**Hand-over note after the visit to the steel fabricator**

They weld frames and tank supports on benches about 900 mm high, and they are short of welders. They want a mobile robot welding cart: a six-axis collaborative arm with a MIG torch, on a cart that also carries the whole welding plant. One person pushes it to the next bay, plugs it in and leads the torch by hand to teach the seam.

We supply about 80 a year. It is a premium product: uptime counts for more than price. The arm has to be our own build, because they want all spares from one house.

What they need:
- Reach 1,750 mm to the wrist, and 20 kg at the tool flange with the torch included.
- Joint speeds of 120 deg/s for the two axes next to the base, 150 for the third and 210 for the last three.
- Welding at 450 A with 1.2 mm wire from 15 kg spools, on long seams.
- The arm sealed to IP65 against grinding dust and spray. It must not drop when power fails.
- No stray welding current through the arm.
- The cart stands still at full reach and full torque on smooth dry concrete, with no floor anchors.
- Cart no more than 1,700 mm long and 1,200 mm wide over everything but the arm and supply leads. Under 550 kg ready to weld.
- No more than 250 N to start it rolling.
- A lift truck must pick up the whole cart, and also take the robot off it without the power source. The tines are 100 x 40 mm and set from 400 to 750 mm between centres.

What it must fit:
- Their other tools: flange ISO 9409-1-80-6-M8.
- Their fixed pedestals, to which the arm may move: six M10 on a 210 mm circle.
- Supplies in each bay: 400 V three-phase 32 A, 230 V single-phase, and shielding gas by hose.

The designer's answer:

**What the arm asks of everything under it**

At full reach the payload alone puts 20 x 9.81 x 1.75 = 343 N m on the shoulder. With the links I estimate 660 N m there, 270 at the elbow and 54 at the first wrist axis. The base must also accelerate all this; I allow it 640 N m, which the cart can stand. These loads run through the mount, box and cart to the floor.

**Arm at the end, plant as counterweight**

With the arm in the middle of a 1,400 mm cart, only 1,050 mm of reach is left beyond the front edge. I put its axis 197 mm behind that edge, which leaves about 1,550. The price is balance, so feeder, cooler and power source stand behind it.

Sideways, about 450 kg over half the 710 mm track restores 450 x 9.81 x 0.355 = 1,570 N m. The floor locks push up with 1,600 N and take 570 of that; the arm takes 660 at rest and up to 900 at the shoulder's peak. At rest the far wheels stay loaded. At that peak this isn't shown: the spool, 350 mm to one side, takes 18 x 9.81 x 0.35 = 62 of the last 100 N m, and the arm's 40 mm offset and swivels turned inward take more. The controller must hold the shoulder to what is left. The shoulder's brake can hold 1,280, more than that, so a hard stop as the arm comes down sideways may lift the far wheels. The arm's mounting face is 866 mm above the floor, close to bench height.

**Standing still on four pads**

Braked wheels would leave the swivels free to creep round their 50 mm trail. Jacks that lift the cart are stiffer, but need setting in every bay. I choose four pedal floor locks with sprung rubber pads, 400 N each.

At a friction of 0.8 each pad holds 320 N. The fixed front wheels resist sliding sideways, so torque alone swings the cart about the middle of their axle. The pads lie 473 and 1,090 mm from it: 2 x 320 x (0.473 + 1.090) = 1,000 N m, against the 900 that the base joint could give. But an arm out sideways also pushes the cart lengthways as it speeds up, with at least 900 / 1.75 = 510 N. That moves the pivot: 300 mm along the axle the pads hold 1,050 N m against 900 + 510 x 0.34 = 1,070. So the controller holds the base to 640 N m, which asks 640 + 370 x 0.34 = 770. The base's brake has 4 N m, because the shoulder's 8 would hold 1,280 N m at the joint and could shift the cart in a hard stop.

**Six joints from three sizes**

A planetary gearbox with 3 arcminutes of backlash would move the wrist 1.5 mm at full reach, more than the wire's thickness. I use strain-wave sets at 160:1 with frameless 48 V motors. All are hollow, so the harness stays inside.

At 75% efficiency the motors give:
- **Base and shoulder:** 6 x 160 x 0.75 = 720 N m rated and 900 peak, against 660 at the shoulder.
- **Elbow:** 288 N m, which the gear limits to 280, against 270.
- **Wrists:** 66 N m, limited to 64, against 54.

The speeds ask 3,200, 4,000 and 5,600 rpm. Brakes of 8, 4 and 0.8 N m close without power and hold 1,280, 640 and 128 N m at the joints. The base has the large brake with weaker springs, for 4 N m and 640.

One crossed roller bearing carries each output. In the large joint, 900 N m is a couple of about 7 kN across its race. The bearing is made to order, so its maker must confirm the rating. Ten M10 hold the large gear cup by friction: 10 x 45 kN x 0.12 x 27.5 mm = 1,490 N m.

Links plug together by spigot and socket. Radial screws lock them and a dowel clocks them. In the large size 24 M5 share the peak torque at 77 mm radius, about 490 N each.

**Tubes sized by sag**

The upper arm is a 130 x 8 tube of 6061-T6. At its bored ends 660 N m gives only 8 MPa, so stiffness decides. Under 20 kg its bending lowers the wrist by 0.4 mm; a 4 mm wall would give 0.8. The forearm, 102 x 4, adds 0.25 mm. Turned collars are bonded into both tubes, which avoids softening them by welding.

**Keeping weld current out**

A 3 mm laminate plate and four sleeves part the arm's steel adapter plate from the box. Four M12 on a 210 mm square, drawn to 35 N m, clamp with about 14.6 kN each; full reach over a corner asks 660 / 0.297 = 2.2 kN. Spring washers keep that clamp as the laminate settles. Two ceramic dowels 200 mm apart can take the base's 640 N m, at 3.2 kN each. The arm's earth must bridge this gap, so the torch's body and neck jacket are insulated from the weld circuit too.

**Two things for the truck to lift**

The cart's long sides are 200 x 80 x 5 tubes that take the tines, 190 x 70 inside at 710 mm centres. The box stands on a 12 mm skid plate with two cross pockets, 152 x 52 inside at 420. Two cones lead the skid's sleeves home from 20 mm aside, and two M10 hold it down. Off the cart the arm must not run, since its counterweight stays behind: a safety switch in the skid plate reaches down to 6 mm over a coded key on the deck, and opens the emergency stop's circuit as the skid lifts off. No floor can close it. On a pedestal a plug must stand in for it, chained there so that it can't travel with the skid; it isn't in the model yet.

**Torch, wire and hoses**

Long seams at 450 A call for water cooling, so I buy a water-cooled torch, its cooler, a feeder and a power source; torch and power source are rated at 450 A. The wire runs in one upright plane from spool through rolls into the bundle. The bundle is 45 mm thick, bends at 135 mm radius or more, and rides on two posts strapped to the arm. It stays outside, because the largest joint bore is 18 mm. A force sensor behind the flange and a button on the torch bracket serve hand teaching.

**Power and signals**

One harness runs from board to board through the hollow shafts. The shoulder at rated torque and full speed gives 720 x 2.09 = 1,500 W and draws about 2,000. The supply gives 750 W on average and 2,500 for two seconds. Brakes and gate drivers have their own safe supply, which the emergency stop cuts.

**Making 80 a year**

- **Housings and elbow:** sand-cast A356 with cored rooms and 4 to 5 mm walls, machined at seats and mouths. At 80 to 240 a year per size, die-casting tools don't pay.
- **Caps:** sintered nylon, for the same reason.
- **Shafts, flanges and collars:** turned. The rotor shafts' seats are ground in one holding, and the output flanges' are turned in one.
- **Cart and box:** sawn and laser-cut S235, welded and coated, with panels of DC01. Threads sit in 6 and 12 mm plate, and in rivet nuts in the thin posts.

**Building and servicing it**

Joints are built and zeroed on a rig against their dowel holes. The base's brake fits the shoulder too, but there its 640 N m could let the arm sink under 660. So base joints are marked, and the rig tests what each brake holds. Power source, cooler and the switch's key go on the cart, then the skid with the control box and the switch in it, then feeder and spool, all before the arm, as counterweight. The arm grows outward from the foot, each harness threaded through before its flange closes and a rubber band put over its screws. Then come caps, tool flange, torch and bundle posts.

In service a cap opens a drive board, four M8 free the whole torch mount, and the control box slides out at the front.

**Check against the brief**

- **Reach:** met, 862 + 728.7 + 159.3 = 1,750 mm.
- **Payload:** to be tested. By calculation the elbow runs at 96% of its rating, which leaves little, 10 N m, for the pull of the bundle; if that asks more, the elbow needs a larger gear and motor. With the torch on top of 20 kg it would be about 6% over, and a tool whose centre stands more than about 50 mm out from the flange must weigh less.
- **Speeds:** met for each axis alone. The controller slows moves that ask more than the supply gives.
- **Welding at 450 A, 15 kg spools:** met by the ratings of power source, torch and spool; feeder, cooler and long seams to be tested.
- **IP65:** to be tested. Lip seals, O-rings, gaskets and bands close every joint, but the seams between foot and adapter plate and between tool flange and force sensor have no seal yet, and each needs one.
- **Holding without power:** met by calculation, with about twice the static load at every size.
- **Stray current:** insulation to be tested on each cart, with the arm's earth unplugged.
- **Standing still:** met by calculation with the base held to 640 N m: the pads hold 1,050 N m against 770, the push of the accelerating arm included. This needs a dry floor and a friction of at least 0.59, to be measured with the pads' rubber. Starts and stops take longer than at 900 N m, and both are to be tested on the floor, since in a hard stop the gear's friction adds to the brake's 640. With the arm out sideways the controller must also hold the shoulder below its 900 N m peak, and a hard stop of the shoulder may lift the far wheels, at 1,280 N m against less than 1,000; this is open. It takes a wider track, or a weaker shoulder brake that still holds 660, and then a test with the arm coming down at full reach.
- **Size:** met, about 1,475 mm with the swivels turned out and 1,070 mm over spool and pedals.
- **Mass:** met by estimate, 450 to 500 kg; to be weighed.
- **Starting force:** to be tested. Rolling should take about 90 N on 200 mm wheels.
- **Truck:** met for both lifts, with the arm folded over its box. Hoses and leads must be unplugged before the robot comes off.
- **Flange, pedestal pattern and supplies:** met, the 400 V supply by calculation: 450 A at the usual 36.5 V take 16.4 kW of its 1.73 x 400 x 32 = 22 kVA. The power source's maker must confirm that its losses and power factor fit in the rest. The flange's rim has the standard's 100 mm, because on a slimmer one of 94 tools could centre only in the 50 mm bore.
- **Hand teaching:** to be tested.
- **Spares from one house:** open. The arm is our own build, but we must stock its bought gears, motors, brakes and bearings.
- **Cost:** not costed.

One limit remains: the bare joints turn 360 degrees each way, but links and bundle allow about half a turn.

design.py (build123d, millimetres) builds the pieces and their assembly, and ends with product, the parts list, where each made piece names the folder of its shop programs. Its other words: bodies: what moves as one, the first standing still; joins: how the copies of a body hold; joints: a tree, each at 0 in the pose drawn; couples: gears, screws, belts and cables; cables: drawn only; order: each copy with the way it comes from, and how far; show: about six seconds of the product at work; yearly: how many are made in a year; spec: the ratings, loads, sizes and flows of such a product; drives: what moves each axis; tools: tool points with their payload. Part 1 of 5:

FILE: design.py
"""Mobile welding cart: a six-axis collaborative arm with a MIG torch, on a box, a skid and a caster cart with the welding plant."""

import math
from collections import defaultdict, namedtuple
from dataclasses import dataclass
from functools import cache

from build123d import *


# ---------------------------------------------------------------- axes
SHOULDER_HEIGHT, UPPER_ARM, FOREARM = 236.3, 862.0, 728.7
WRIST_SIDE, WRIST_DROP, WRIST_REACH = 201.0, 159.3, 154.3
POSE = (-148.2, -136.8, -66.5, -34.9, 68.2, -30)  # the controller's joint angles
RATIO = 160
PAYLOAD = 20
BASE_PEAK = 640  # the controller holds the base to this, and its brake holds no more, so that the cart stands still

# ---------------------------------------------------------------- joints
Screws = namedtuple("Screws", "d length count circle")
Bearing = namedtuple("Bearing", "code bore d width")
Thread = namedtuple("Thread", "d pitch")
Pin = namedtuple("Pin", "d length")
GAP = 1  # between a housing and the link that it drives
SLIP, PILOT, PRESS, BOND = 0.06, 0.02, 0.04, 0.1  # on the diameter, off or on the shaft; pilots keep ring gear and rotor within 0.03 of the output's axis
BEARING_FIT, BALL_TRACK = 0.01, 1  # tight on the shaft, free in the seat; the depth of the balls' track
CAM_SHRINK, CAM_SEAT_PLAY = 0.03, 0.02  # the wave generator's press fit closes the seat inside it; the bearing is bonded in afterwards
SPRING_ROOM, SPRING_BITE = 1.5, 0.3  # the wave spring under the rotor's floating front bearing
INNER_FLOAT, INNER_FIT = 1, 0.02  # the bearing between rotor and hollow shaft slides on its journal, this far from the collar
END_PLATE_T, REAR_SUNK = 7, 2  # the rear bearing reaches under the plate, just short of the stator
BRAKE_DISC, BRAKE_AIR = (2, 4), 0.1  # the disc's two faces over the end plate, and the air on each when the brake is lifted
PASTE = 0.3  # on the diameter: the stator carrier lies in the housing's ledge, and heat paste fills the play
RING_LIP, RING_SLOT_DEPTH = 1.5, 1.2  # the output ring's lip, and the two slots in it that take a key
MOTOR_TRACK, HEAD_INSET = 2, 0.5  # the width of the motor ring's magnet track; each encoder head stands this far inside its ring's rim
CORD, GROOVE_W, GROOVE_DEPTH, GROOVE_AT = 1.5, 2, 1.2, 1.2  # O-rings are squeezed by a fifth
LIP_GRIP = 0.3  # of the shaft seals
BAND_STRETCH = 0.02
EDGE, SHAFT_EDGE = 0.4, 0.3  # lead-in on turned edges
CUT_EDGE, SCREW_HOLE = 0.3, 30  # the cart's cut edges are broken where a hand meets them, which it doesn't in round holes under this size
DIAMOND_PRESS = 0.025  # a diamond pin's shank is ground to s6, for an H7 seat
DIAMOND_LAND, DIAMOND_WAIST = 0.25, 0.7  # a diamond pin's head, in diameters; it lets its hole lie 0.08 nearer or further
CAP_WALL, CAP_STOP = 2.5, 1  # the stop: a collar of this wall round each screw
FOAM, GASKET = 2, 1.3  # the caps' gaskets, free and squeezed
CAP_ROWS = ((0, 0), (0.35, 0.06), (0.7, 0.32), (0.9, 0.68), (1, 1.25))  # height and inset, in cap heights
CAP_RAMP = 1.6  # the cap runs out flat toward the branch
FACE_Z = 5  # the output bearing's face, behind the housing's mouth
BOARD_T, BRAKE_SOCKET = 1.6, (3.8, 7.5, 5)
BOARD_SPREAD, SIGNAL_PIN, SIGNAL_PITCH = 30, 0.7, 2  # the board's posts stand this many degrees off its x, between the tie screws; the small pins of its plugs
BOARD_TURN = -60  # board, brake and leads are turned so that the plugs lie between the cap's bosses
SINK_FOOT, SINK_SHELF, SINK_W, SINK_STEP = (-58, -43), (-38, -25), 38, 22  # the heat sink under the large joints' transistors
SINK_NOTCH, SINK_NOTCH_X = 16, -55.5  # passes the motor's leads
SINK_SCREWS, GAP_PAD = ((-53, -14), (-53, 14)), (1.2, 1)  # the pad on it, free and squeezed
SUNK = 0.3  # radial screws lie this far under the band


@dataclass(frozen=True)
class Rear:
    """What sits on a rotor shaft."""
    name: str
    front_bearing: Bearing
    rear_bearing: Bearing
    inner_bearing: Bearing
    wave_spring: tuple  # its waves, and the thickness of its strip
    cam_seat: float
    rotor_seat: float
    tail: float
    flat: float
    tail_thread: Thread
    shaft_bore: float
    cable_bore: float
    tube_waist: float
    tube_tail: float
    tube_collar: float
    tube_thread: Thread
    hub: tuple  # across flats, across corners, top over the end plate
    brake_h: float
    brake_ear: float
    ring_d: float
    ring_h: float
    ring_slot: tuple  # across both, and their width
    spacer: float
    board_d: float
    board_screws: Screws
    harness_d: float
    socket: tuple
    pin_d: float
    harness_at: tuple  # the inlet; the outlet is the same socket, turned half a turn
    motor_at: float

    motor_pitch = property(lambda r: r.socket[1] / 3)


BIG_REAR = Rear("Large", Bearing("6809", 45, 58, 7), Bearing("6807", 35, 47, 7), Bearing("6805", 25, 37, 7), wave_spring=(5, 0.42), cam_seat=44, rotor_seat=42, tail=34, flat=15.5, tail_thread=Thread(30, 1),
                shaft_bore=25, cable_bore=18, tube_waist=21, tube_tail=23.5, tube_collar=27.5, tube_thread=Thread(22, 0.75), hub=(38, 42, 6.5), brake_h=16, brake_ear=4,
                ring_d=48, ring_h=5, ring_slot=(24, 4), spacer=25, board_d=100, board_screws=Screws(3, 6, 4, 91), harness_d=6, socket=(7, 18, 8), pin_d=2.6,
                harness_at=(10, 36), motor_at=41.5)
SMALL_REAR = Rear("Small", Bearing("6805", 25, 37, 7), Bearing("6804", 20, 32, 7), Bearing("6801", 12, 21, 5), wave_spring=(3, 0.46), cam_seat=24.5, rotor_seat=25, tail=19, flat=8.6, tail_thread=Thread(17, 0.75),
                  shaft_bore=13, cable_bore=9, tube_waist=11, tube_tail=11.5, tube_collar=13.6, tube_thread=Thread(11, 0.5), hub=(22, 25, 5.5), brake_h=11.5, brake_ear=2.5,
                  ring_d=29, ring_h=4, ring_slot=(12.6, 2.5), spacer=18, board_d=68, board_screws=Screws(3, 6, 4, 60), harness_d=4.5, socket=(6, 12, 6), pin_d=1.7,
                  harness_at=(6.7, 26.5), motor_at=28)


@dataclass(frozen=True)
class Joint:
    """One size of joint. Its z runs from the housing's mouth to the cap, its x out of the side branch.
    Its screws are of class 12.9 and set with thread lock; its ball bearings are sealed, and keep the gear's grease from brake and encoders.
    Output bearings and shaft seals are made to order in these sizes, as are the cups' wide bosses and the large set's slim ring.
    Rated is the lesser of the gear's limit for average torque (819, 281 and 64 Nm) and the motor's rated torque x 160 x 0.75; the controller holds the peak under the gear's (1147, 484 and 120 Nm)."""
    name: str
    d: float
    branch_d: float
    crossing: float  # mouth to the branch's axis
    branch: float  # joint axis to the branch's end face
    blend: float
    band: float
    seam: float  # slopes of the cap's rim and of its crown
    crown: float
    cap_h: float
    cap_seats: tuple  # for each screw: its angle, and its seat's height over the rim
    cap_screws: Screws
    wall: float
    socket: float
    radial: Screws
    pin: Pin
    ledge: float  # from the gear case's flange up past the foot of the stator carrier, whose heat it takes
    floor: float
    pocket: float
    flange_screws: Screws
    bearing_d: float
    bearing_w: float
    race_d: float
    race_bore: float
    bearing_screws: Screws
    bearing_seat: float
    case_flange: float
    gear_size: int
    cup_d: float
    cup_length: float
    cup_boss: tuple  # across, thick, bore
    cup_screws: Screws
    spline_d: float
    spline_w: float
    spline_pilot: float
    cam_w: float
    tie_screws: Screws
    stator: tuple  # outside, bore, length
    leads: tuple  # the phases: radius at which they rise, their thickness, and the hole that passes their plug
    brake_d: float
    brake_screws: Screws
    rear: Rear
    rated: float
    peak: float
    speed: float

    band_seat = property(lambda j: j.branch_d - (4 if j.d > 100 else 3))
    top = property(lambda j: j.crossing + j.branch_d / 2 + 1.5)
    cup_z = property(lambda j: FACE_Z + j.bearing_w)
    case_z = property(lambda j: j.cup_z + 1)
    shoulder_z = property(lambda j: j.case_z + j.case_flange)
    carrier_z = property(lambda j: j.cup_z + j.cup_length)
    spline_z = property(lambda j: j.carrier_z - j.spline_w)
    cam_z = property(lambda j: j.carrier_z - j.cam_w)
    front_z = property(lambda j: j.carrier_z + 3 + SPRING_ROOM)
    stator_z = property(lambda j: j.front_z + j.rear.front_bearing.width + 1)
    plate_z = property(lambda j: j.stator_z + j.stator[2] + 2.5)
    rear_z = property(lambda j: j.plate_z - REAR_SUNK)
    brake_z = property(lambda j: j.plate_z + END_PLATE_T)
    board_z = property(lambda j: j.brake_z + j.rear.spacer)
    ring_z = property(lambda j: j.board_z - 2 - j.rear.ring_h)


LARGE = Joint("Large", d=174, branch_d=170, crossing=127, branch=122, blend=14, band=16, seam=24, crown=22, cap_h=10, cap_seats=((70, 5), (120, 8)), cap_screws=Screws(4, 16, 4, 157),
              wall=5, socket=154, radial=Screws(5, 16, 24, 0), pin=Pin(6, 16), ledge=72, floor=8, pocket=132, flange_screws=Screws(8, 20, 12, 100),
              bearing_d=165, bearing_w=22, race_d=124, race_bore=32, bearing_screws=Screws(6, 35, 16, 152), bearing_seat=12, case_flange=5,
              gear_size=45, cup_d=114, cup_length=54, cup_boss=(72, 8, 38), cup_screws=Screws(10, 20, 10, 55), spline_d=140, spline_w=22, spline_pilot=119, cam_w=20,
              tie_screws=Screws(5, 90, 18, 130), stator=(115, 70, 34), leads=(54, 3.8, 14), brake_d=84, brake_screws=Screws(4, 10, 3, 93), rear=BIG_REAR, rated=720, peak=900, speed=120)
MEDIUM = Joint("Medium", d=140, branch_d=136, crossing=107, branch=102, blend=12, band=15, seam=33, crown=21, cap_h=13, cap_seats=((52, 6), (85, 13)), cap_screws=Screws(4, 20, 4, 124),
               wall=4.5, socket=122, radial=Screws(5, 16, 16, 0), pin=Pin(5, 12), ledge=46, floor=7, pocket=100, flange_screws=Screws(6, 16, 12, 80),
               bearing_d=132, bearing_w=19, race_d=98, race_bore=30, bearing_screws=Screws(5, 30, 12, 121), bearing_seat=11, case_flange=5,
               gear_size=32, cup_d=82, cup_length=42, cup_boss=(55, 7, 34), cup_screws=Screws(6, 16, 12, 44), spline_d=110, spline_w=18, spline_pilot=86, cam_w=15,
               tie_screws=Screws(5, 80, 12, 100), stator=(85, 53, 26), leads=(40, 2.8, 12), brake_d=74, brake_screws=Screws(4, 10, 3, 90), rear=BIG_REAR, rated=280, peak=433, speed=150)
SMALL = Joint("Small", d=92, branch_d=90, crossing=92, branch=WRIST_DROP - 92 - GAP, blend=8, band=11, seam=38, crown=24, cap_h=10, cap_seats=((84, 13),), cap_screws=Screws(3, 20, 2, 81),
              wall=4, socket=79, radial=Screws(3, 10, 12, 0), pin=Pin(3, 10), ledge=35, floor=5, pocket=66, flange_screws=Screws(5, 12, 6, 46),
              bearing_d=86, bearing_w=14, race_d=62, race_bore=16, bearing_screws=Screws(3, 20, 12, 78), bearing_seat=11, case_flange=4,
              gear_size=20, cup_d=52, cup_length=30, cup_boss=(35, 4.5, 18.5), cup_screws=Screws(5, 12, 8, 26), spline_d=70, spline_w=12, spline_pilot=55, cam_w=11,
              tie_screws=Screws(3, 60, 12, 62), stator=(56, 36, 20), leads=(26.5, 1.8, 9), brake_d=50, brake_screws=Screws(3, 8, 3, 60), rear=SMALL_REAR, rated=64, peak=107, speed=210)
STATOR_SLOTS, ROTOR_POLES = 18, 16

# ---------------------------------------------------------------- foot, tubes, elbow, tool flange
FOOT_D, FOOT_RIM = 245, 14
FOOT_TOP = SHOULDER_HEIGHT - LARGE.crossing - GAP
FOOT_FLARE = ((FOOT_D / 2, 12), (112, 24), (99, 48), (92, 70), (91, 77))  # radius, height
FOOT_SCREWS, FOOT_TURN = Screws(10, 25, 6, 210), 30
SCALLOP_R, SCALLOP_AT = 26, 118
LIGHT_D, LIGHT_Z, LED_T, LED_H = 180, FOOT_FLARE[-1][1], 1.5, 8
DOWEL_D, DOWEL_LENGTH = 8, 20

UPPER_SIDE = LARGE.branch + GAP + LARGE.crossing  # the arm's planes, beside axis 1
FORE_SIDE = WRIST_SIDE - WRIST_DROP
ELBOW_LEG, ELBOW_BEND = UPPER_SIDE - MEDIUM.crossing - GAP - FORE_SIDE, 72
Tube = namedtuple("Tube", "d wall")
UPPER_TUBE, FORE_TUBE = Tube(130, 8), Tube(102, 4)
Collar = namedtuple("Collar", "joint tube rim length")  # the flared ends are turned, and bonded into the tube
UPPER_ROOT, UPPER_HEAD = Collar(LARGE, UPPER_TUBE, 22, 95), Collar(MEDIUM, UPPER_TUBE, 6, 24)
FORE_ROOT, FORE_HEAD = Collar(MEDIUM, FORE_TUBE, 5, 40), Collar(SMALL, FORE_TUBE, 4, 40)
COLLAR_SPIGOT, COLLAR_WALL, COLLAR_GLUE = 0.45, 3, 0.2  # the spigot's length in tube diameters, its wall, and its play
TUBE_SKIM, TUBE_LEAD = 1.5, 0.8  # the tubes' ends are bored this much over the stock's bore, and have a lead-in
UPPER_LENGTH = UPPER_ARM - LARGE.branch - MEDIUM.branch - UPPER_ROOT.length - UPPER_HEAD.length
FORE_LENGTH = FOREARM - ELBOW_LEG - SMALL.branch - FORE_ROOT.length - FORE_HEAD.length

TOOL_D, TOOL_LENGTH = 100, WRIST_REACH - SMALL.crossing
TOOL_SCREWS, TOOL_PILOT, TOOL_RECESS = Screws(8, 16, 6, 80), 50, 12  # ISO 9409-1-80-6-M8
SENSOR_D, SENSOR_H, SENSOR_PILOT, SENSOR_PIN_X, SENSOR_SCREWS = 62, 44, 8, 27.5, Screws(6, 16, 6, 36)
CONVERTER, CONVERTER_Z = (25.4, 25.4, 10.2), -14  # in the back of the sensor
SKIRT_PLAY = 0.2  # lets the force sensor give
TOOL_SEAM_Z, TOOL_SEAM = -10, 1  # the groove round the flange's nose, and its width
TOOL_SOCKET_Z, TOOL_SOCKET_ANGLE = -27, -30
TOOL_SOCKET_THREAD, TOOL_SOCKET_SHANK, TOOL_LEAD = Thread(8, 0.5), 10, 2.5
SENSOR_SOCKET, SENSOR_SOCKET_SUNK = (6, 12, 7), 1.5  # in the sensor's side, opposite its dowels; it takes the plug of the tool socket's lead

# ---------------------------------------------------------------- torch; z runs out of the tool flange and toward the nozzle
ADAPTER_T, BOSS_D, BOSS_Z = 5, 56, 9
MOUNT_TURN = 30  # from the flange's dowel: the bracket lies over one of the flange's holes, and leaves a rectangle of four free
BRACKET_T, BRACKET_W, BRACKET_R, BRACKET_ANGLE, BRACKET_KNEE = 8, 44, 10, 42, 30
BRACKET_SCREWS = Screws(6, 20, 3, 26)
TORCH_AT, TORCH_LEAN = (176, 154), 12
CLAMP_D, CLAMP_H, CLAMP_FLAT, CLAMP_EAR, CLAMP_SLIT = 62, 34, 32, (44, 26), 3  # the ear: reach and width
TAB_END, TAB_HOLES = 6, ((-13, -8), (13, -8))
BRACKET_PIN, TAB_PINS, HEEL_PINS = Pin(5, 12), ((-16, -17), (16, -17)), ((-8, -14), (-8, 14))  # a dowel and a diamond pin locate the clamp on the bracket, and another pair the bracket on the adapter
BODY_D, BODY_Z, BODY_COLLAR, TORCH_PIN, TORCH_PIN_X = 44, (-62, 28), (60, 6), Pin(4, 12), -26.5  # the collar stops on the clamp, and the dowel clocks it
CUFF_D, CUFF_END, CUFF_CLAMP_Z, CUFF_CLAMP_W = 50, -84, -52, 9
CONNECTOR_D, CONNECTOR_Z, SOCKET_FLOOR, NECK_KEY = 32, (-30, 20), 4, (3, 13)  # the key: across, and off the axis
NUT_Z, NUT_THREAD = (14.5, 45), Thread(38, 1.5)
NECK_D, NECK_KNEE, NECK_R, NECK_BEND, NECK_END = 24, 150, 80, 45, 50
LINING_D, CONDUCTOR_D, NECK_FLANGE, NECK_SEAL = 22, 20, 3, (1, 0.8)  # jacket, lining and conductor lie in each other; the seal free and squeezed
NOZZLE_D, NOZZLE_LENGTH, NOZZLE_MOUTH, NOZZLE_SEAT, NOZZLE_THREAD = 30, 75, 16, 14, Thread(26, 1)
DIFFUSER_END, DIFFUSER_THREAD = 42, Thread(12, 1)
LINER_D, GAS_D, WAY_D, WAY_Y = 4.5, 7, 4, 6.5
HOSES = {"cold": ((0, 10.5), 8), "hot": ((0, -9.5), 11), "gas": ((10.5, 0), 8)}  # place and thickness; the weld cable lies in the hot water's hose
FERRULE, BARB = 18, 14
BUTTON_BOX, BUTTON_AT, BUTTON_PITCH = (96, 30, 26), 68, 60

# ---------------------------------------------------------------- bundle and its posts
BUNDLE_D = 45
POST_D, POST_WALL, POST_CAP = 32, 2, 3
SADDLE_W, SADDLE_H, SADDLE_T, SADDLE_LENGTH = 40, 12, 3, 70
STRAP_W, STRAP_T = 19, 0.8
RING_D, RING_BORE, RING_T, RING_FOOT = 68, 54, 6, 38
RING_TAB, TAB_LEAN = (18, 64), 22
Stay = namedtuple("Stay", "tube along height turn")  # along: from the link's far axis
FORE_STAY, UPPER_STAY = Stay(FORE_TUBE, 365, 278, 35), Stay(UPPER_TUBE, 178, 170, 0)

# ---------------------------------------------------------------- cart
CART_FRONT, CART_LENGTH, CART_WIDTH, DECK_Z = -197, 1400, 910, 365
FORK_W, FORK_H, FORK_WALL = 200, 80, 5
FORK_Y = (CART_WIDTH - FORK_W) / 2
DECK_W, DECK_T = CART_WIDTH - 2 * FORK_W, 6
CROSS_W, CROSS_H, CROSS_WALL = 60, 100, 4
CROSS_X = (CART_FRONT + CROSS_W / 2, 400, CART_FRONT + CART_LENGTH - CROSS_W / 2)
PAD, PAD_T, PAD_HOLES = 140, 12, (80, 105)  # EN 12532 top plate
PAD_Z = DECK_Z - FORK_H - PAD_T
WHEEL_D, WHEEL_W, RIM_D, HUB_W, AXLE_D = 200, 50, 176, 62, 12
CASTER_PLATE, CASTER_T, LEG_T, TRAIL = (110, 140), 6, 6, 50
RIGID_X, SWIVEL_X = -97, 1125
LOCK_X, LOCK_Y, LOCK_PAD, LOCK_LIFT = (185, 925), 380, 110, 40
# The four locks hold about 1000 Nm against the base's 640, and leave all wheels loaded at full reach.
LOCK_SPRUNG, LOCK_FORCE, LOCK_SOLE = 8, 400, 5  # set, the pad would stand this far under the wheels: the floor pushes it back against its spring, with these newtons
PEDAL_X, PEDAL_OUT, PEDAL_Z = (-110, 0), (85, 135), 245  # from the lock's stem; it stands 60 out from the fork tube
PUSH_BAR, PUSH_X, PUSH_Y, PUSH_Z, PUSH_R = Tube(32, 2), 1175, 330, 980, 100

SKID_FRONT, SKID_LENGTH, SKID_WIDTH, SKID_Z, SKID_T = -198, 728, 760, 460, 12
POCKET_X, POCKET_W, POCKET_H, POCKET_WALL, POCKET_LENGTH = (-60, 360), 160, 60, 4, 740
LEVELLER_X, LEVELLER_Y, LEVELLER_PAD, LEVELLER_H, LEVELLER_FLOOR, LEVELLER_BOLT = (-176, 508), 358, 56, 34, 20, 110
HOLD_DOWN, SLEEVE_LENGTH = ((480, -220), (480, 220)), SKID_Z - SKID_T - DECK_Z  # two bolts draw the skid on its sleeves, then the feet are set
SKID_SLEEVE, CONE_D, CONE_TIP, CONE_H, CONE_LAND, CONE_SPIGOT = Tube(60, 2), 55.4, 16, 45, 8, Pin(20, 12)  # a cone on the deck leads each sleeve in from 20 aside
SWITCH_AT, SWITCH_THREAD, SWITCH_REACH, SWITCH_TOP, SWITCH_NUT = (485, 60), Thread(30, 1.5), 79, 25, (36, 6)  # it reaches from the skid's top to 6 over its key; the nut: across flats, height
KEY_T, KEY_SPOTS = 10, ((-22, 0), (22, 0))  # the coded key on the deck, with its screws beside the switch

BOX_X, BOX_WIDTH, BOX_TOP, TOP_T = (-160, 170), 736, 851, 12
BOX_POST, BOX_WALL, RAIL_H, PANEL_T, PANEL_INSET = 40, 3, 60, 2, 10
BOX_H = BOX_TOP - TOP_T - SKID_Z
POST_X = (BOX_X[0] + PANEL_T + BOX_POST / 2, BOX_X[1] - PANEL_T - BOX_POST / 2)
RAIL_X = (POST_X[0] + 6, POST_X[1])  # the front rail leaves room for the hinges' nuts
POST_Y, SEAM_Y, SEAM_POST_Y, DOOR_EDGE, SEAM = BOX_WIDTH / 2 - PANEL_T - BOX_POST / 2, 212, 255, -331, 1.5
PANEL_SCREW_Z, SEAM_SCREW_Z = (35, BOX_H - 22), (35, BOX_H - RAIL_H - 24)
HINGE_Z, HINGE, HINGE_PITCH, HINGE_T, HINGE_OFF, DOOR_SWING = (45, 340), 50, 30, 4, 6, 110
LATCH_AT, LATCH_THREAD, LATCH_CAM = (-308, 214), Thread(19, 1), (32, 18, 3)
RIB_T, RIB_PITCH = 10, 290
FAN_AT, FAN_PITCH, FAN_DEPTH = (25, 270), (156, 130), 40  # on the side panel
ARM_Y, PLATE, PLATE_R, PLATE_PITCH, ISOLATOR_T, ADAPTER_PLATE_T, CABLE_WAY = 40, 260, 24, 210, 3, 12, 60
SLEEVE_D, SLEEVE_T, WASHER_T, SPRING_WASHER_H = 30, 3, 2.5, 3.6  # the four M12 are drawn to 35 Nm, which the sleeves bear without creep
PLATE_PIN, PLATE_PIN_X, PLATE_PIN_SEAT = Pin(8, 16), 100, 7  # two ceramic dowels, bonded into blind holes of the box's top, take the arm's torque
RIVET_NUT_HOLE, RIVET_NUT_HEAD, RIVET_NUT_LENGTH = 9, 11, 13
LED_LEAD, LED_LEAD_X = 2.5, 10
MOUNT_Z = BOX_TOP + ISOLATOR_T + ADAPTER_PLATE_T

Unit = namedtuple("Unit", "x y z")  # from and to, on the cart
CONTROLLER = Unit((-112, 337), (-287, 173), (SKID_Z, SKID_Z + 254))  # it slides out behind the front panel; its plugs and rear lugs lie in the open, between box and shelf
CONTROLLER_LUG_X, PLUG_X, PLUG_Z = 197, (238, 275, 312), (SKID_Z + 60, SKID_Z + 130)
SHELF_X, SHELF_Y, SHELF_Z, SHELF_T, SHELF_R, SHELF_FOOT = (350, 530), 290, 660, 6, 8, 44
HAND_HOLE, HAND_HOLE_R = (120, 110), 20  # high and wide, in each leg of the shelf, for the bolts under it
FEEDER = Unit((380, 530), (-205, 130), (SHELF_Z, 912))
FEEDER_BROW, FEEDER_TAIL = (35, 152), (80, 36)  # the slopes of its front and of its rear, along and down
# One line of feed runs from the spool's rim through the four rolls into the bundle, square to the spool's axle
FEED_X, FEED_Z, FEED_IN, FEED_OUT, FEED_BAY = 385, 765, 140, 15, (30, 155)  # the bay of the drive, deep and high
WIRE_D, ROLL_D, ROLL_W, ROLL_Y, DRIVE_Y, DRIVE_SIZE = 1.2, 30, 12, (68, 102), (45, 125), (44, 76)
SPOOL_AT, SPOOL_D, SPOOL_W = (FEED_X, 350, 958), 400, 120
SPOOL_WOUND, SPOOL_DIP, SPOOL_NOZZLE = 130, 20, 15  # the wire leaves on a tangent to this radius, dipping by this angle
STAND_X, STAND_Y, STAND_POST = 486, 218, 40
COOLER = Unit((555, 770), (-200, 290), (DECK_Z, 826))
WELDER = Unit((825, 1125), (-280, 290), (DECK_Z, 800))
LUG, LUG_T = 13, 3
HOOD_X, HOOD_Z, HOOD_OUT, HOOD_T, HOOD_R = (-75, 135), (600, 930), 150, 3, 10
PENDANT, STUD_D, STUD_HEAD, KEYHOLE_LIFT = (231, 50, 300), 6, 11, 12
CORD_D, CLIP_Y, CLIP_REACH, CLIP_T = 9, 310, 15, 2  # a clip each on the pendant's lead, the mains cord and the lead to the power source
EARTH_SPOTS, TERMINAL_T, TERMINAL_REACH = (((195, 310, SKID_Z), -90), ((500, -115, SKID_Z), 0), ((545, -235, DECK_Z), 90)), 0.8, 17
FOOT_EARTH_X, EARTH_D, EARTH_WAY_X = -72, 4, -11  # the arm is earthed on the adapter plate, inside the foot

PITCH = {3: 0.5, 4: 0.7, 5: 0.8, 6: 1, 8: 1.25, 10: 1.5, 12: 1.75, 16: 2}
CLEAR = {3: 3.4, 4: 4.5, 5: 5.5, 6: 6.6, 8: 9, 10: 11, 12: 13, 16: 17.5}
HEAD = {3: (5.5, 2.5), 4: (7, 3), 5: (8.5, 4), 6: (10, 5), 8: (13, 6), 10: (16, 8), 12: (18, 10)}  # head and key
BUTTON_HEAD = {3: (5.7, 2), 4: (7.6, 2.5), 6: (10.5, 4), 8: (14, 5)}
HEXAGON = {4: (7, 2.8), 6: (10, 4), 8: (13, 5.3), 10: (16, 6.4), 12: (18, 7.5), 16: (24, 10)}  # across flats, height
UP, DOWN = (0, 0, 1), (0, 0, -1)
ON_FLOOR = (Align.CENTER, Align.CENTER, Align.MIN)


# ================================================================ helpers
def sin(a):
    return math.sin(math.radians(a))


def cos(a):
    return math.cos(math.radians(a))


def tan(a):
    return math.tan(math.radians(a))


def frame(origin, x=(1, 0, 0), z=UP):
    return Plane(origin, x_dir=x, z_dir=z).location


def point(at, x=0, y=0, z=0):
    return tuple((at * Pos(x, y, z)).position)


def way(at, x=0, y=0, z=0):
    return tuple((at * Pos(x, y, z)).position - at.position)


def angles(count, start=None):
    """Even steps round a circle, from half a step unless told."""
    return [(180 / count if start is None else start) + 360 * k / count for k in range(count)]


def circle(screws, z, start=None):
    return [(screws.circle / 2 * cos(a), screws.circle / 2 * sin(a), z) for a in angles(screws.count, start)]


def corners(dx, dy, x=0, y=0):
    return [(x + sx * dx / 2, y + sy * dy / 2) for sx, sy in ((-1, -1), (1, -1), (1, 1), (-1, 1))]


Bore = namedtuple("Bore", "at along d depth tap tap_depth sink ream fine", defaults=(0, 0, 0, False, 0))


def clear(at, along, m, through, sink=0):
    """A clearance hole for a screw."""
    return Bore(at, along, CLEAR[m], through + 0.5, sink=sink)


def tapped(at, along, m, deep, through=False, fine=0):
    """fine is the pitch, where it is not the coarse one."""
    pitch = fine or PITCH[m]
    deep += 2.2 * pitch * through
    return Bore(at, along, round(m - pitch + 0.01, 1), deep + 1.6 * pitch, m, deep, fine=fine)


def reamed(at, along, pin, play=0):
    """For half of a dowel: its seat, or with play the hole that slides over it."""
    return Bore(at, along, pin.d + play, pin.length / 2 + (2 if play else 1), ream=True)


def drilled(bores):
    """What the drills, taps and countersinks take away."""
    cuts = []
    for b in bores:
        r, mouth = b.d / 2, (b.tap or b.d) / 2
        side = [(b.sink / 2, -0.2), (b.sink / 2, 0), (mouth, b.sink / 2 - mouth)] if b.sink else [(mouth, -0.2)]
        side += [(mouth, b.tap_depth), (r, b.tap_depth)] if b.tap else []
        outline = Wire.make_polygon([(x, 0, z) for x, z in [(0, -0.2), *side, (r, b.depth), (0, b.depth + 0.3 * b.d)]])
        cuts.append(Plane(b.at, z_dir=b.along).location * Solid.revolve(Face(outline), 360, Axis.Z))
    return cuts


def threads(bores):
    return [{"male": False, "d": b.tap, "pitch": PITCH[b.tap], "from": b.at, "to": tuple(Vector(b.at) + Vector(b.along) * b.tap_depth)} for b in bores]


def fine_thread(thread, z0, z1, male=False, at=Location()):
    return {"male": male, "d": thread.d, "pitch": thread.pitch, "from": point(at, z=z0), "to": point(at, z=z1)}


def broken(profile, edge=EDGE):
    """A profile of (radius, z), running anticlockwise, with a lead-in on each square outer corner."""
    out = []
    for before, here, after in zip(profile[-1:] + profile[:-1], profile, profile[1:] + profile[:1]):
        a, b = Vector(*here) - Vector(*before), Vector(*after) - Vector(*here)
        if here[0] > 0 and a.normalized().cross(b.normalized()).Z > 0.95:
            size = min(edge, 0.35 * a.length, 0.35 * b.length)
            out += [tuple(Vector(*here) - a.normalized() * size)[:2], tuple(Vector(*here) + b.normalized() * size)[:2]]
        else:
            out.append(here)
    return out


def section(profile, edge=EDGE):
    """The half section of a round piece about z."""
    return Face(Wire.make_polygon([(r, 0, z) for r, z in (broken(profile, edge) if edge else profile)]))


def ring(bore, d, z0, z1):
    return [(bore / 2, z0), (d / 2, z0), (d / 2, z1), (bore / 2, z1)]


def groove(bore, z):
    """An O-ring's groove in a spigot for this bore, from z down: floor diameter, from, to."""
    return bore - 2 * GROOVE_DEPTH, z - GROOVE_W, z


def turned(profile, bores=(), edge=EDGE, grooves=()):
    with BuildPart() as piece:
        revolve(section(profile, edge), Axis.Z)
        for floor, z0, z1 in grooves:
            revolve(section(ring(floor, floor + 4 * GROOVE_DEPTH, z0, z1), 0), Axis.Z, mode=Mode.SUBTRACT)
        if bores:
            add(drilled(bores), mode=Mode.SUBTRACT)
    return piece.part


def cut_edges(piece, thickness):
    """Where the cut faces of a sheet meet its two skins."""
    across = piece.edges().filter_by(GeomType.LINE).filter_by(lambda edge: math.isclose(edge.length, thickness, abs_tol=0.01))
    cuts = piece.faces().filter_by(lambda face: any(edge in across for edge in face.edges()))
    return [edge for edge in cuts.edges() if edge not in across and not (edge.is_closed and 2 * edge.radius < SCREW_HOLE)]


def plate(outline, thickness, bores=(), edge=0):
    with BuildPart() as piece:
        extrude(outline, thickness, dir=UP)
        if edge:
            chamfer(cut_edges(piece, thickness), edge)
        if bores:
            add(drilled(bores), mode=Mode.SUBTRACT)
    return piece.part


def box_tube(w, h, wall, length, bores=(), edge=0):
    """Hollow section along z from 0."""
    with BuildPart() as piece:
        with BuildSketch():
            RectangleRounded(w, h, 2 * wall)
            RectangleRounded(w - 2 * wall, h - 2 * wall, wall, mode=Mode.SUBTRACT)
        extrude(amount=length)
        if edge:
            chamfer(piece.faces().filter_by(Axis.Z).edges(), edge)
        if bores:
            add(drilled(bores), mode=Mode.SUBTRACT)
    return piece.part


def folded(path, thickness, radius):
    """The section of a bent sheet in the xz plane, along the corners of its middle line."""
    with BuildSketch(Plane.XZ) as strip:
        with BuildLine():
            FilletPolyline(*path, radius=radius + thickness / 2)
        trace(line_width=thickness)
    return strip.sketch


def block(x, y, z):
    return Solid.make_box(x[1] - x[0], y[1] - y[0], z[1] - z[0], Plane((x[0], y[0], z[0])))


def peg(at, along, d, length):
    return Solid.make_cylinder(d / 2, length, Plane(at, z_dir=along))


# ================================================================ joints: the outside
def branch_mouth(j):
    """The end face of the side branch, z outward."""
    return frame((j.branch, 0, j.crossing), UP, (1, 0, 0))


def slanted(j, slope, lift=0):
    """A plane that falls away from the top of the branch, with its origin on the axis."""
    return frame((0, 0, j.top + lift - j.d / 2 * tan(slope)), (cos(slope), 0, sin(slope)), (-sin(slope), 0, cos(slope)))


def cap_face(j):
    return slanted(j, j.seam)


def cap_spots(j):
    """On the rim: x, y, the angle outward, and the height of the screw's seat."""
    r = j.cap_screws.circle / 2
    return [(r * cos(a) / cos(j.seam), s * r * sin(a), s * a, seat) for a, seat in j.cap_seats for s in (-1, 1)]


def cap_screw_length(j, seat):
    return min(n for n in (12, 16, 20, 25) if n >= seat + 1.7 * j.cap_screws.d)


def radial_spots(j, at, r, z):
    """Places and inward directions of the screws that lie under a band."""
    return [(point(at, r * cos(a), r * sin(a), z), way(at, -cos(a), -sin(a))) for a in angles(j.radial.count)]


def mouth_bores(j, at):
    return [clear(p, w, j.radial.d, (j.band_seat - j.socket) / 2, sink=2.24 * j.radial.d + 2 * SUNK) for p, w in radial_spots(j, at, j.band_seat / 2, -j.band / 2)]


def pin_x(j):
    """One dowel in the floor of each socket clocks the spigot, and lines up its screw holes."""
    return -(j.socket + j.pocket) / 4


def pin_seat(j, at):
    return reamed(point(at, pin_x(j), 0, -j.band), way(at, z=-1), j.pin)


def pin_boss(j, at):
    """As cast, with stock over the socket's floor."""
    with BuildPart() as boss:
        with BuildSketch(Plane(at).offset(3 - j.band)):
            with Locations((pin_x(j) - 6, 0)):
                SlotCenterToCenter(12, 2 * j.pin.d + 1)
        extrude(amount=-j.pin.length / 2 - 8)
    return boss.part


def spigot_bores(j, z, end):
    """z is the socket's mouth, end the spigot's end."""
    return ([reamed((pin_x(j), 0, end), UP, j.pin, PILOT)]
            + [tapped(p, w, j.radial.d, (j.socket - j.pocket) / 2, through=True) for p, w in radial_spots(j, Location(), j.socket / 2, z - j.band / 2)])


def spigot_groove(j, z):
    """Between the mouth at z and the radial screws, which the band seals."""
    return groove(j.socket, z - GROOVE_AT)


def mouth_cuts(j, at):
    """The socket for a spigot, with its lead-in, and the seat of the band round it."""
    socket = [(0, -j.band), (j.socket / 2, -j.band), (j.socket / 2, -0.5), (j.socket / 2 + 0.5, 0), (j.socket / 2 + 0.5, 1), (0, 1)]
    return [at * Solid.revolve(section(p, 0), 360, Axis.Z) for p in (socket, ring(j.band_seat, j.branch_d + 6, -j.band, 1))]


def throat(j):
    """The bore behind a socket."""
    return j.socket - 7


def housing_skin(j, over=0):
    """Barrel and branch, blended; both ends run on by over."""
    with BuildPart() as skin:
        add(peg((0, 0, -over), UP, j.d, j.top + 40 + over))
        add(peg((0, 0, j.crossing), (1, 0, 0), j.branch_d, j.branch + over))
        fillet([e for e in skin.edges() if e.geom_type not in (GeomType.LINE, GeomType.CIRCLE)], j.blend)
    return skin.part


def housing_room(j, stock=0, over=1):
    """The cored room, less the bosses for cap and dowel; stock stays on the bores."""
    r, seat, ledge = j.d / 2 - j.wall, j.bearing_d / 2 - stock, (j.spline_d + PASTE) / 2 - stock
    end, rb, neck = j.shoulder_z + j.ledge - stock, j.branch_d / 2 - j.wall, j.branch - j.band - 3
    barrel = [(0, -over), (seat, -over), (seat, j.shoulder_z - stock), (ledge, j.shoulder_z - stock), (ledge, end), (r, end + r - ledge), (r, j.top + 30), (0, j.top + 30)]
    branch = [(0, 0), (rb, 0), (rb, neck - 8), (throat(j) / 2, neck), (throat(j) / 2, j.branch + over), (0, j.branch + over)]
    boss = 2.7 * j.cap_screws.d
    with BuildPart() as room:
        core = section(barrel, 0)
        revolve(core.fillet_2d(3, [core.vertices().sort_by_distance((seat, 0, j.shoulder_z - stock))[0]]) if stock else core, Axis.Z)
        add(frame((0, 0, j.crossing), DOWN, (1, 0, 0)) * Solid.revolve(section(branch, 0), 360, Axis.Z))
        add(pin_boss(j, branch_mouth(j)), mode=Mode.SUBTRACT)
        for x, y, a, seat in cap_spots(j):
            with BuildSketch(Plane(cap_face(j) * Pos(0, 0, 3 + stock))):
                with Locations(Pos(x + 4 * cos(a), y + 4 * sin(a))):
                    SlotCenterToCenter(8, boss, rotation=a)
            extrude(amount=-3.5 * j.cap_screws.d - 3 - stock, mode=Mode.SUBTRACT)
    return room.part


def housing_bores(j):
    """Under the large branch two of the bearing's holes run through."""
    s, c = j.bearing_screws, j.cap_screws
    return {"bearing": [tapped(p, UP, s.d, j.bearing_seat + s.length - j.shoulder_z + 1.5 * PITCH[s.d], through=j is LARGE and k < 2)
                        for k, p in enumerate(circle(s, j.shoulder_z, -180 / s.count))],
            "cap": [tapped(point(cap_face(j), x, y), way(cap_face(j), z=-1), c.d, cap_screw_length(j, seat) - seat + 1.5 * PITCH[c.d]) for x, y, a, seat in cap_spots(j)],
            "pin": [pin_seat(j, branch_mouth(j))], "radial": mouth_bores(j, branch_mouth(j))}


@cache
def make_housing(j):
    with BuildPart() as housing:
        add(housing_skin(j))
        add(housing_room(j), mode=Mode.SUBTRACT)
        split(bisect_by=Plane(cap_face(j)), keep=Keep.BOTTOM)
        add(mouth_cuts(j, branch_mouth(j)), mode=Mode.SUBTRACT)
        Cone(j.bearing_d / 2 + 0.5, j.bearing_d / 2 - 0.5, 1, align=ON_FLOOR, mode=Mode.SUBTRACT)
        add(drilled(sum(housing_bores(j).values(), [])), mode=Mode.SUBTRACT)
    return housing.part


def cap_dome(j, wall=0):
    """A skirt that carries the barrel on, under a low dome; with wall, the room inside."""
    high, rim, rows = j.cap_h - wall, 1.2 * wall, []
    crown, r = slanted(j, j.crown, GASKET / cos(j.seam) + 1), j.d / 2 - rim
    for up, inset in CAP_ROWS:
        side, z = inset * high, up * high
        low, top = side + z * tan(j.crown), side + z * CAP_RAMP + 2 * wall * up
        rows.append(Wire(Edge.make_ellipse(r / cos(j.crown) - (low + top) / 2, r - side, Plane(crown * Pos((low - top) / 2, 0, z)))))
    seam = Wire(Edge.make_ellipse(r / cos(j.seam), r, Plane(slanted(j, j.seam, GASKET / cos(j.seam) - wall))))
    return Solid.make_loft([seam, rows[0]], ruled=True) + Solid.make_loft(rows)


@cache
def make_cap(j):
    head, face = BUTTON_HEAD[j.cap_screws.d][0] + 0.8, Plane(cap_face(j))
    with BuildPart() as room:
        add(cap_dome(j, CAP_WALL))
        with BuildSketch(face.offset(-5)):
            for x, y, a, seat in cap_spots(j):
                with Locations((x + 5 * cos(a), y + 5 * sin(a))):
                    SlotCenterToCenter(10, head + 2.4, rotation=a)
        extrude(amount=45, mode=Mode.SUBTRACT)
    with BuildPart() as cap:
        add(cap_dome(j))
        add(room.part, mode=Mode.SUBTRACT)
        for x, y, a, seat in cap_spots(j):
            add(peg(point(cap_face(j), x, y), face.z_dir, CLEAR[j.cap_screws.d] + 2 * CAP_STOP, GASKET + 1))
            add(peg(point(cap_face(j), x, y), face.z_dir, CLEAR[j.cap_screws.d], seat + 1), mode=Mode.SUBTRACT)
            with BuildSketch(face.offset(seat)):
                with Locations((x + 5 * cos(a), y + 5 * sin(a))):
                    SlotCenterToCenter(10, head, rotation=a)
            extrude(amount=30, mode=Mode.SUBTRACT)
    return cap.part


def gasket_outline(j):
    spots = [p[:2] for p in cap_spots(j)]
    with BuildSketch() as gasket:
        Ellipse(j.d / 2 / cos(j.seam) - 0.2, j.d / 2 - 0.2)
        with BuildSketch(mode=Mode.SUBTRACT):
            Ellipse((j.d / 2 - j.wall) / cos(j.seam), j.d / 2 - j.wall)
            with Locations(*spots):
                Circle(1.5 * j.cap_screws.d + 0.3, mode=Mode.SUBTRACT)
        with Locations(*spots):
            Circle(CLEAR[j.cap_screws.d] / 2 + CAP_STOP + 0.1, mode=Mode.SUBTRACT)
    return gasket.sketch


@cache
def make_gasket(j):
    return plate(gasket_outline(j), FOAM)


def band_sizes(j):
    """Bore before it is stretched on, outside, width."""
    return round((1 - BAND_STRETCH) * j.band_seat), j.branch_d + 1, j.band


FLANGE_BAND = (round((1 - BAND_STRETCH) * SMALL.d, 1), SMALL.d + 4, 9)


@cache
def make_band(sizes):
    return turned(ring(*sizes[:2], 0, sizes[2]), edge=0)


# ================================================================ joints: the inside
def hub_z(j):
    return FACE_Z + j.bearing_w / 2


def flange_profile(j):
    r, front, bore, hub = (j.socket - SLIP) / 2, -GAP - j.band, j.rear.inner_bearing.bore / 2, (j.race_bore - PILOT) / 2
    return [(j.pocket / 2, front), (r, front), (r, FACE_Z), (hub, FACE_Z), (hub, hub_z(j)), (bore, hub_z(j)), (bore, FACE_Z - j.floor), (j.pocket / 2, FACE_Z - j.floor)]


def flange_bores(j):
    sensor_pin = [reamed((SENSOR_PIN_X, 0, FACE_Z - j.floor), UP, j.pin)] if j is SMALL else []
    return [clear(p, UP, j.flange_screws.d, j.floor) for p in circle(j.flange_screws, FACE_Z - j.floor)] + sensor_pin + spigot_bores(j, -GAP, -GAP - j.band)


@cache
def make_output_flange(j):
    return turned(flange_profile(j), flange_bores(j), grooves=[spigot_groove(j, -GAP)])


def tube_thread_span(j):
    end = j.ring_z + j.rear.ring_h - RING_LIP
    return j.ring_z - 1.5 * j.rear.tube_thread.pitch, end


def journal_span(j):
    """Longer than its bearing, so that only the rear bearing locates the rotor."""
    return j.cam_z - INNER_FLOAT, j.cam_z + j.rear.inner_bearing.width + INNER_FLOAT / 2


def hollow_shaft_profile(j):
    r, b, z, (start, end) = j.rear, j.rear.inner_bearing, FACE_Z - j.floor, tube_thread_span(j)
    step_z, journal, (z0, z1) = start - 2 * r.tube_thread.pitch, (b.bore - INNER_FIT) / 2, journal_span(j)
    outside = [((b.bore - SLIP) / 2, z), ((b.bore - SLIP) / 2, hub_z(j)), (r.tube_collar / 2, hub_z(j)), (r.tube_collar / 2, z0), (journal, z0),
               (journal, z1), (r.tube_tail / 2, z1 + 1), (r.tube_tail / 2, step_z), (r.tube_thread.d / 2, step_z), (r.tube_thread.d / 2, end)]
    return [(r.cable_bore / 2, z), *outside, (r.cable_bore / 2, end)]


def waist_profile(j):
    """The thin waist lets the hollow shaft follow its bearing, which stands in the rotor."""
    top, floor, z0, z1 = j.rear.tube_collar / 2, j.rear.tube_waist / 2, hub_z(j) + 3, journal_span(j)[0] - 2
    ramp = (top - floor) / tan(25)
    return [(top, z0), (floor, z0 + ramp), (floor, z1 - ramp), (top, z1)]


@cache
def make_hollow_shaft(j):
    with BuildPart() as shaft:
        revolve(section(hollow_shaft_profile(j), SHAFT_EDGE), Axis.Z)
        revolve(section(waist_profile(j), 0), Axis.Z, mode=Mode.SUBTRACT)
    return shaft.part


def case_seat(j):
    """The recess in the output bearing that centres the gear case: its diameter and its floor."""
    return j.race_d + 8, j.case_z - 2


def gear_case_profile(j):
    (seat, front), bore, rim, relief = case_seat(j), (j.spline_pilot + PILOT) / 2, j.bearing_d / 2 - 0.2, j.race_d / 2 + 1
    return [(relief, front + 0.2), ((seat - PILOT) / 2, front + 0.2), ((seat - PILOT) / 2, j.case_z), (rim, j.case_z), (rim, j.shoulder_z), (j.spline_d / 2, j.shoulder_z),
            (j.spline_d / 2, j.spline_z), (bore, j.spline_z), (bore, j.case_z), (relief, j.case_z)]


def gear_case_bores(j):
    t = j.tie_screws
    return ([clear(p, UP, j.bearing_screws.d, j.case_flange) for p in circle(j.bearing_screws, j.case_z)]
            + [tapped(p, DOWN, t.d, t.length - (j.brake_z - j.spline_z) + 1.5 * PITCH[t.d]) for p in circle(t, j.spline_z)])

@cache
def make_gear_case(j):
    return turned(gear_case_profile(j), gear_case_bores(j))


def seat_r(b):
    return (b.d + BEARING_FIT) / 2


def carrier_profile(j):
    seat, z, pilot, stator, floor = seat_r(j.rear.front_bearing), j.carrier_z, (j.spline_pilot + PILOT) / 2, j.stator[0] / 2, j.front_z - SPRING_ROOM
    return [(pilot, z), (j.spline_d / 2, z), (j.spline_d / 2, j.plate_z), (stator, j.plate_z), (stator, j.stator_z), (stator - 2, j.stator_z), (stator - 2, j.stator_z - 1),
            (seat, j.stator_z - 1), (seat, floor), (seat - 3, floor), (seat - 3, z + 1.7), (pilot, z + 1.7)]


def carrier_bores(j):
    return [clear(p, DOWN, j.tie_screws.d, j.plate_z - j.carrier_z) for p in circle(j.tie_screws, j.plate_z)]


@cache
def make_carrier(j):
    return turned(carrier_profile(j), carrier_bores(j))


ON_BOARD = Rot(0, 0, BOARD_TURN)


def end_plate_profile(j):
    """The rear bearing locates the rotor both ways: the brake's spigot holds its outer ring on this plate's shoulder."""
    b, pilot, rim, front, lip = j.rear.rear_bearing, (j.stator[0] - PILOT) / 2, j.spline_d / 2 - 0.5, j.plate_z - 1.5, j.rear_z - 1.5
    return [(b.d / 2 - 2, lip), (b.d / 2 + 1.5, lip), (b.d / 2 + 1.5, front), (pilot, front), (pilot, j.plate_z), (rim, j.plate_z), (rim, j.brake_z),
            (seat_r(b), j.brake_z), (seat_r(b), j.rear_z), (b.d / 2 - 2, j.rear_z)]


def board_spots(r, z=0):
    """The board's four posts, round the brake; the first earths the joint."""
    reach = r.board_screws.circle / 2
    return [(reach * cos(a), reach * sin(a), z) for a in (BOARD_SPREAD, 180 - BOARD_SPREAD, 180 + BOARD_SPREAD, -BOARD_SPREAD)]


def lead_spots(j):
    """The three phases rise side by side."""
    return [(-j.leads[0], k * (j.leads[1] + 0.3)) for k in (-1, 0, 1)]


def end_plate_bores(j):
    r, through = j.rear, END_PLATE_T + 1.5
    taps = ([(r.board_screws.d, p) for p in board_spots(r, j.brake_z)] + [(j.brake_screws.d, p) for p in circle(j.brake_screws, j.brake_z, 0)]
            + [(4, (*p, j.brake_z)) for p in SINK_SCREWS if j is LARGE])
    return ([clear(p, DOWN, j.tie_screws.d, END_PLATE_T) for p in circle(j.tie_screws, j.brake_z)] + [tapped(point(ON_BOARD, *p), DOWN, m, through, through=True) for m, p in taps]
            + [Bore(point(ON_BOARD, -j.leads[0], 0, j.brake_z), DOWN, j.leads[2], through + 1)])


@cache
def make_end_plate(j):
    return turned(end_plate_profile(j), end_plate_bores(j))


def inner_ring_d(b):
    return round(b.bore + 0.32 * (b.d - b.bore), 1)


def rotor_span(j):
    """The magnets lie between the stator's winding heads."""
    return j.stator_z + 3, j.stator_z + j.stator[2] - 3


def rotor_shaft_seats(j):
    """Diameter, from, to."""
    r, rear_end, hub_end = j.rear, j.rear_z + j.rear.rear_bearing.width, j.brake_z + j.rear.hub[2] - 0.5
    return [(r.cam_seat + PRESS, j.cam_z, j.carrier_z), (r.front_bearing.bore + BEARING_FIT, j.carrier_z, j.stator_z - 1), (inner_ring_d(r.front_bearing) - 0.4, j.stator_z - 1, rotor_span(j)[0]),
            (r.rotor_seat - BOND, rotor_span(j)[0], j.rear_z - 2.5), (inner_ring_d(r.rear_bearing) - 0.4, j.rear_z - 2.5, j.rear_z),
            (r.rear_bearing.bore + BEARING_FIT, j.rear_z, rear_end - 0.2), (r.tail - PILOT, rear_end - 0.2, hub_end), (r.tail_thread.d, hub_end, j.ring_z - 0.5)]


def tail_thread_span(j):
    _, start, end = rotor_shaft_seats(j)[-1]
    return start + 1.6 * j.rear.tail_thread.pitch, end


def inner_seat_r(r):
    return (r.inner_bearing.d + CAM_SHRINK + CAM_SEAT_PLAY) / 2


def rotor_shaft_profile(j):
    r, b = j.rear, j.rear.inner_bearing
    outside = [(d / 2, z) for d, z0, z1 in rotor_shaft_seats(j) for z in (z0, z1)]
    relief, floor = inner_ring_d(b) / 2 + 1, j.cam_z + b.width
    return [(inner_seat_r(r), j.cam_z), *outside, (r.shaft_bore / 2, outside[-1][1]), (r.shaft_bore / 2, floor + 2), (relief, floor + 2), (relief, floor), (inner_seat_r(r), floor)]


def flat_span(j):
    """The flat that drives the brake's hub."""
    return j.brake_z - 1, rotor_shaft_seats(j)[-1][2]


@cache
def make_rotor_shaft(j):
    with BuildPart() as shaft:
        revolve(section(rotor_shaft_profile(j), SHAFT_EDGE), Axis.Z)
        add(block((j.rear.flat, j.rear.tail), (-j.rear.tail, j.rear.tail), flat_span(j)), mode=Mode.SUBTRACT)
    return shaft.part


def brake_pads(r):
    return [(r.board_d / 2 - 4, y) for y in (-1.25, 1.25)]


def harness_pins(r, side):
    """Of the inlet (1) or the outlet (-1): 48 V, its return and earth in a row; then, in a column, the small pins of the safe supply and the CAN pair."""
    (x, y), pitch = r.harness_at, r.socket[1] / 4
    return [(side * (x + n * pitch), y) for n in (1.5, 0.5, -0.5)], [(side * (x - 1.5 * pitch), y + side * n * SIGNAL_PITCH) for n in (-1, 0, 1)]


def motor_pins(r):
    return [(-r.motor_at, n * r.motor_pitch) for n in (-1, 0, 1)]


def board_outline(r):
    with BuildSketch() as board:
        Circle(r.board_d / 2)
        Circle(r.cable_bore / 2, mode=Mode.SUBTRACT)
        with Locations(*board_spots(r)):
            Circle(1.6, mode=Mode.SUBTRACT)
        with Locations(*harness_pins(r, 1)[0], *harness_pins(r, -1)[0], *motor_pins(r)):
            Circle(r.pin_d / 2, mode=Mode.SUBTRACT)
    return board.sketch


@cache
def make_drive_board(r):
    return plate(board_outline(r), BOARD_T)


def sink_top():
    return BIG_REAR.spacer - GAP_PAD[1]


def sink_under():
    return BIG_REAR.brake_h + 0.5


def sink_bores():
    return [clear((*p, SINK_STEP), DOWN, 4, SINK_STEP) for p in SINK_SCREWS]


@cache
def make_heat_sink():
    """It stands on the end plate, and reaches over the brake to the board."""
    under = sink_under()
    with BuildPart() as sink:
        with BuildSketch(Plane.XZ):
            Polygon((SINK_FOOT[0], 0), (SINK_FOOT[1], 0), (SINK_FOOT[1], under), (SINK_SHELF[1], under), (SINK_SHELF[1], sink_top()), (SINK_SHELF[0], sink_top()),
                    (SINK_SHELF[0], SINK_STEP), (SINK_FOOT[0], SINK_STEP), align=None)
        extrude(amount=SINK_W / 2, both=True)
        with BuildSketch():
            SlotCenterPoint((SINK_FOOT[0], 0), (SINK_NOTCH_X, 0), SINK_NOTCH)
        extrude(amount=SINK_STEP, mode=Mode.SUBTRACT)
        add(drilled(sink_bores()), mode=Mode.SUBTRACT)
    return sink.part


# ---------------------------------------------------------------- bought for the joints
def make_gap_pad():
    return plate(slab(SINK_SHELF, (-SINK_W / 2, SINK_W / 2)), GAP_PAD[0])


def race_bores(j):
    f, c = j.flange_screws, j.cup_screws
    return ([tapped(p, UP, f.d, f.length - j.floor + 2) for p in circle(f, FACE_Z)]
            + [tapped(p, DOWN, c.d, c.length - j.cup_boss[1] + 2) for p in circle(c, j.cup_z)])


@cache
def make_inner_race(j):
    """The crossed roller bearing's inner ring, with the V of its rollers and the spigot that centres the flexspline."""
    r, mid, v, spigot, top = j.race_d / 2, FACE_Z + j.bearing_w / 2 + 0.5, j.bearing_w / 5, (j.cup_boss[2] - PILOT) / 2, j.cup_z + j.cup_boss[1] / 2
    return turned([(j.race_bore / 2, FACE_Z), (r, FACE_Z), (r, mid - v), (r + v, mid), (r, mid + v), (r, j.cup_z), (spigot, j.cup_z), (spigot, top), (j.race_bore / 2, top)], race_bores(j))


@cache
def make_outer_race(j):
    r, mid, v, s, rim = j.race_d / 2 + 0.1, FACE_Z + j.bearing_w / 2 + 0.5, j.bearing_w / 5, j.bearing_screws, (j.bearing_d - 0.04) / 2
    seat, floor = case_seat(j)
    with BuildPart() as race:
        revolve(section([(r, FACE_Z + 1), (rim, FACE_Z + 1), (rim, j.case_z), (seat / 2, j.case_z), (seat / 2, floor), (r, floor), (r, mid + v), (r + v, mid), (r, mid - v)]), Axis.Z)
        with Locations(*[frame(p, z=DOWN) for p in circle(s, FACE_Z + 1)]):
            CounterBoreHole(CLEAR[s.d] / 2, HEAD[s.d][0] / 2 + 0.25, j.bearing_seat - FACE_Z - 1)
    return race.part


@cache
def make_flexspline(j):
    """The boss stands 2 over the diaphragm, and the screws' heads stay inside it."""
    (boss, t, bore), r, z = j.cup_boss, j.cup_d / 2, j.cup_z
    sheet = z + t - 2
    profile = [(bore / 2, z), (boss / 2, z), (boss / 2, sheet - 0.8), (r - 1.5, sheet - 0.8), (r, sheet + 0.7), (r, j.carrier_z), (r - 0.8, j.carrier_z),
               (r - 0.8, sheet + 1), (r - 1.8, sheet), (boss / 2, sheet), (boss / 2, z + t), (bore / 2, z + t)]
    return turned(profile, [clear(p, DOWN, j.cup_screws.d, t) for p in circle(j.cup_screws, z + t)], edge=0)


@cache
def make_circular_spline(j):
    bore, pilot, r, z0, z1 = j.cup_d / 2 + 0.1, j.spline_pilot / 2, j.spline_d / 2, j.spline_z, j.carrier_z
    profile = [(bore, z0 - 1.5), (pilot, z0 - 1.5), (pilot, z0), (r, z0), (r, z1), (pilot, z1), (pilot, z1 + 1.5), (bore, z1 + 1.5)]
    return turned(profile, [clear(p, DOWN, j.tie_screws.d, j.spline_w) for p in circle(j.tie_screws, z1)])


@cache
def make_wave_generator(j):
    """The cam in its thin bearing."""
    bore, r, z0, z1 = j.rear.cam_seat / 2, j.cup_d / 2 - 0.9, j.cam_z, j.carrier_z
    a, b = 0.78 * r, 0.93 * r
    return turned([(bore, z0), (a, z0), (a, z0 + 2), (b, z0 + 2), (b, z0), (r, z0), (r, z1), (b, z1), (b, z1 - 2), (a, z1 - 2), (a, z1), (bore, z1)])


@cache
def make_stator(j):
    d, bore, length = j.stator
    with BuildPart() as stator:
        revolve(section(ring(bore, d - BOND, j.stator_z, j.stator_z + length)), Axis.Z)
        with BuildSketch(Plane.XY.offset(j.stator_z)):
            with PolarLocations(bore / 2 - 1, STATOR_SLOTS, start_angle=180 / STATOR_SLOTS):
                Rectangle(0.38 * (d - bore), 0.03 * bore, align=(Align.MIN, Align.CENTER))
        extrude(amount=length, mode=Mode.SUBTRACT)
    return stator.part


@cache
def make_rotor(j):
    (z0, z1), d = rotor_span(j), j.stator[1] - 1
    with BuildPart() as rotor:
        revolve(section(ring(j.rear.rotor_seat, d, z0, z1)), Axis.Z)
        with BuildSketch(Plane.XY.offset(z0)):
            with PolarLocations(d / 2, ROTOR_POLES):
                Rectangle(4, 0.8)
        extrude(amount=z1 - z0, mode=Mode.SUBTRACT)
    return rotor.part


def ball_track(b, r):
    return [(r, b.width / 2 - BALL_TRACK), (r + BALL_TRACK, b.width / 2), (r, b.width / 2 + BALL_TRACK)]


@cache
def make_bearing_inner(b):
    plain = broken(ring(b.bore, inner_ring_d(b), 0, b.width), 0.3)
    return turned(plain[:4] + ball_track(b, inner_ring_d(b) / 2) + plain[4:], edge=0)


@cache
def make_bearing_outer(b):
    bore = inner_ring_d(b) + 0.5
    return turned(broken(ring(bore, b.d, 0, b.width), 0.3) + ball_track(b, bore / 2)[::-1], edge=0)


@cache
def make_wave_spring(r):
    """Its waves bear on the outer ring only."""
    b, (waves, strip) = r.front_bearing, r.wave_spring
    rise = (SPRING_ROOM + SPRING_BITE - strip) / 2
    with BuildPart() as spring:
        for phase in range(0, 180 * waves + 1, 30):
            with BuildSketch(Plane.XZ.rotated((0, 0, phase / waves))):
                with Locations((b.d / 2 - 1.4, rise * (1 - cos(phase)) + (strip - SPRING_BITE) / 2)):
                    Rectangle(2, strip)
        loft(ruled=True)
        mirror(about=Plane.XZ)
    return spring.part


def rear_bearing_top(r):
    """Over the end plate's top, as are all heights of the brake and the motor's ring."""
    return r.rear_bearing.width - REAR_SUNK - END_PLATE_T


def nut_d(r):
    return r.tail + 5


@cache
def make_brake_body(j):
    """Spigot, pressure plate, armature and coil, round the gap in which the disc runs; three ears take its own screws.
    Its springs press with 430, 240 or 75 N, and in the base with 215; the coil lifts them at the full 48 V, and then holds at a third of it."""
    r = j.rear
    bore, coil, gap, disc, rim = (r.hub[1] + 1) / 2, nut_d(r) / 2 + 0.8, (BRAKE_DISC[0] - BRAKE_AIR, BRAKE_DISC[1] + BRAKE_AIR), j.brake_d / 2 - 1.5, j.brake_d / 2
    spigot, s = (r.rear_bearing.d - PILOT) / 2, j.brake_screws
    with BuildPart() as brake:
        revolve(section([(bore, rear_bearing_top(r)), (spigot, rear_bearing_top(r)), (spigot, 0), (rim, 0), (rim, r.brake_h), (coil, r.brake_h), (coil, r.hub[2] + 0.5), (bore, r.hub[2] + 0.5),
                         (bore, gap[1]), (disc, gap[1]), (disc, gap[0]), (bore, gap[0])]), Axis.Z)
        with BuildSketch():
            with PolarLocations(s.circle / 2, s.count):
                Circle(s.d)
                Rectangle(s.circle / 2 - rim + 1, 2 * s.d, align=(Align.MAX, Align.CENTER))
                Circle(CLEAR[s.d] / 2, mode=Mode.SUBTRACT)
        extrude(amount=r.brake_ear)
    return brake.part
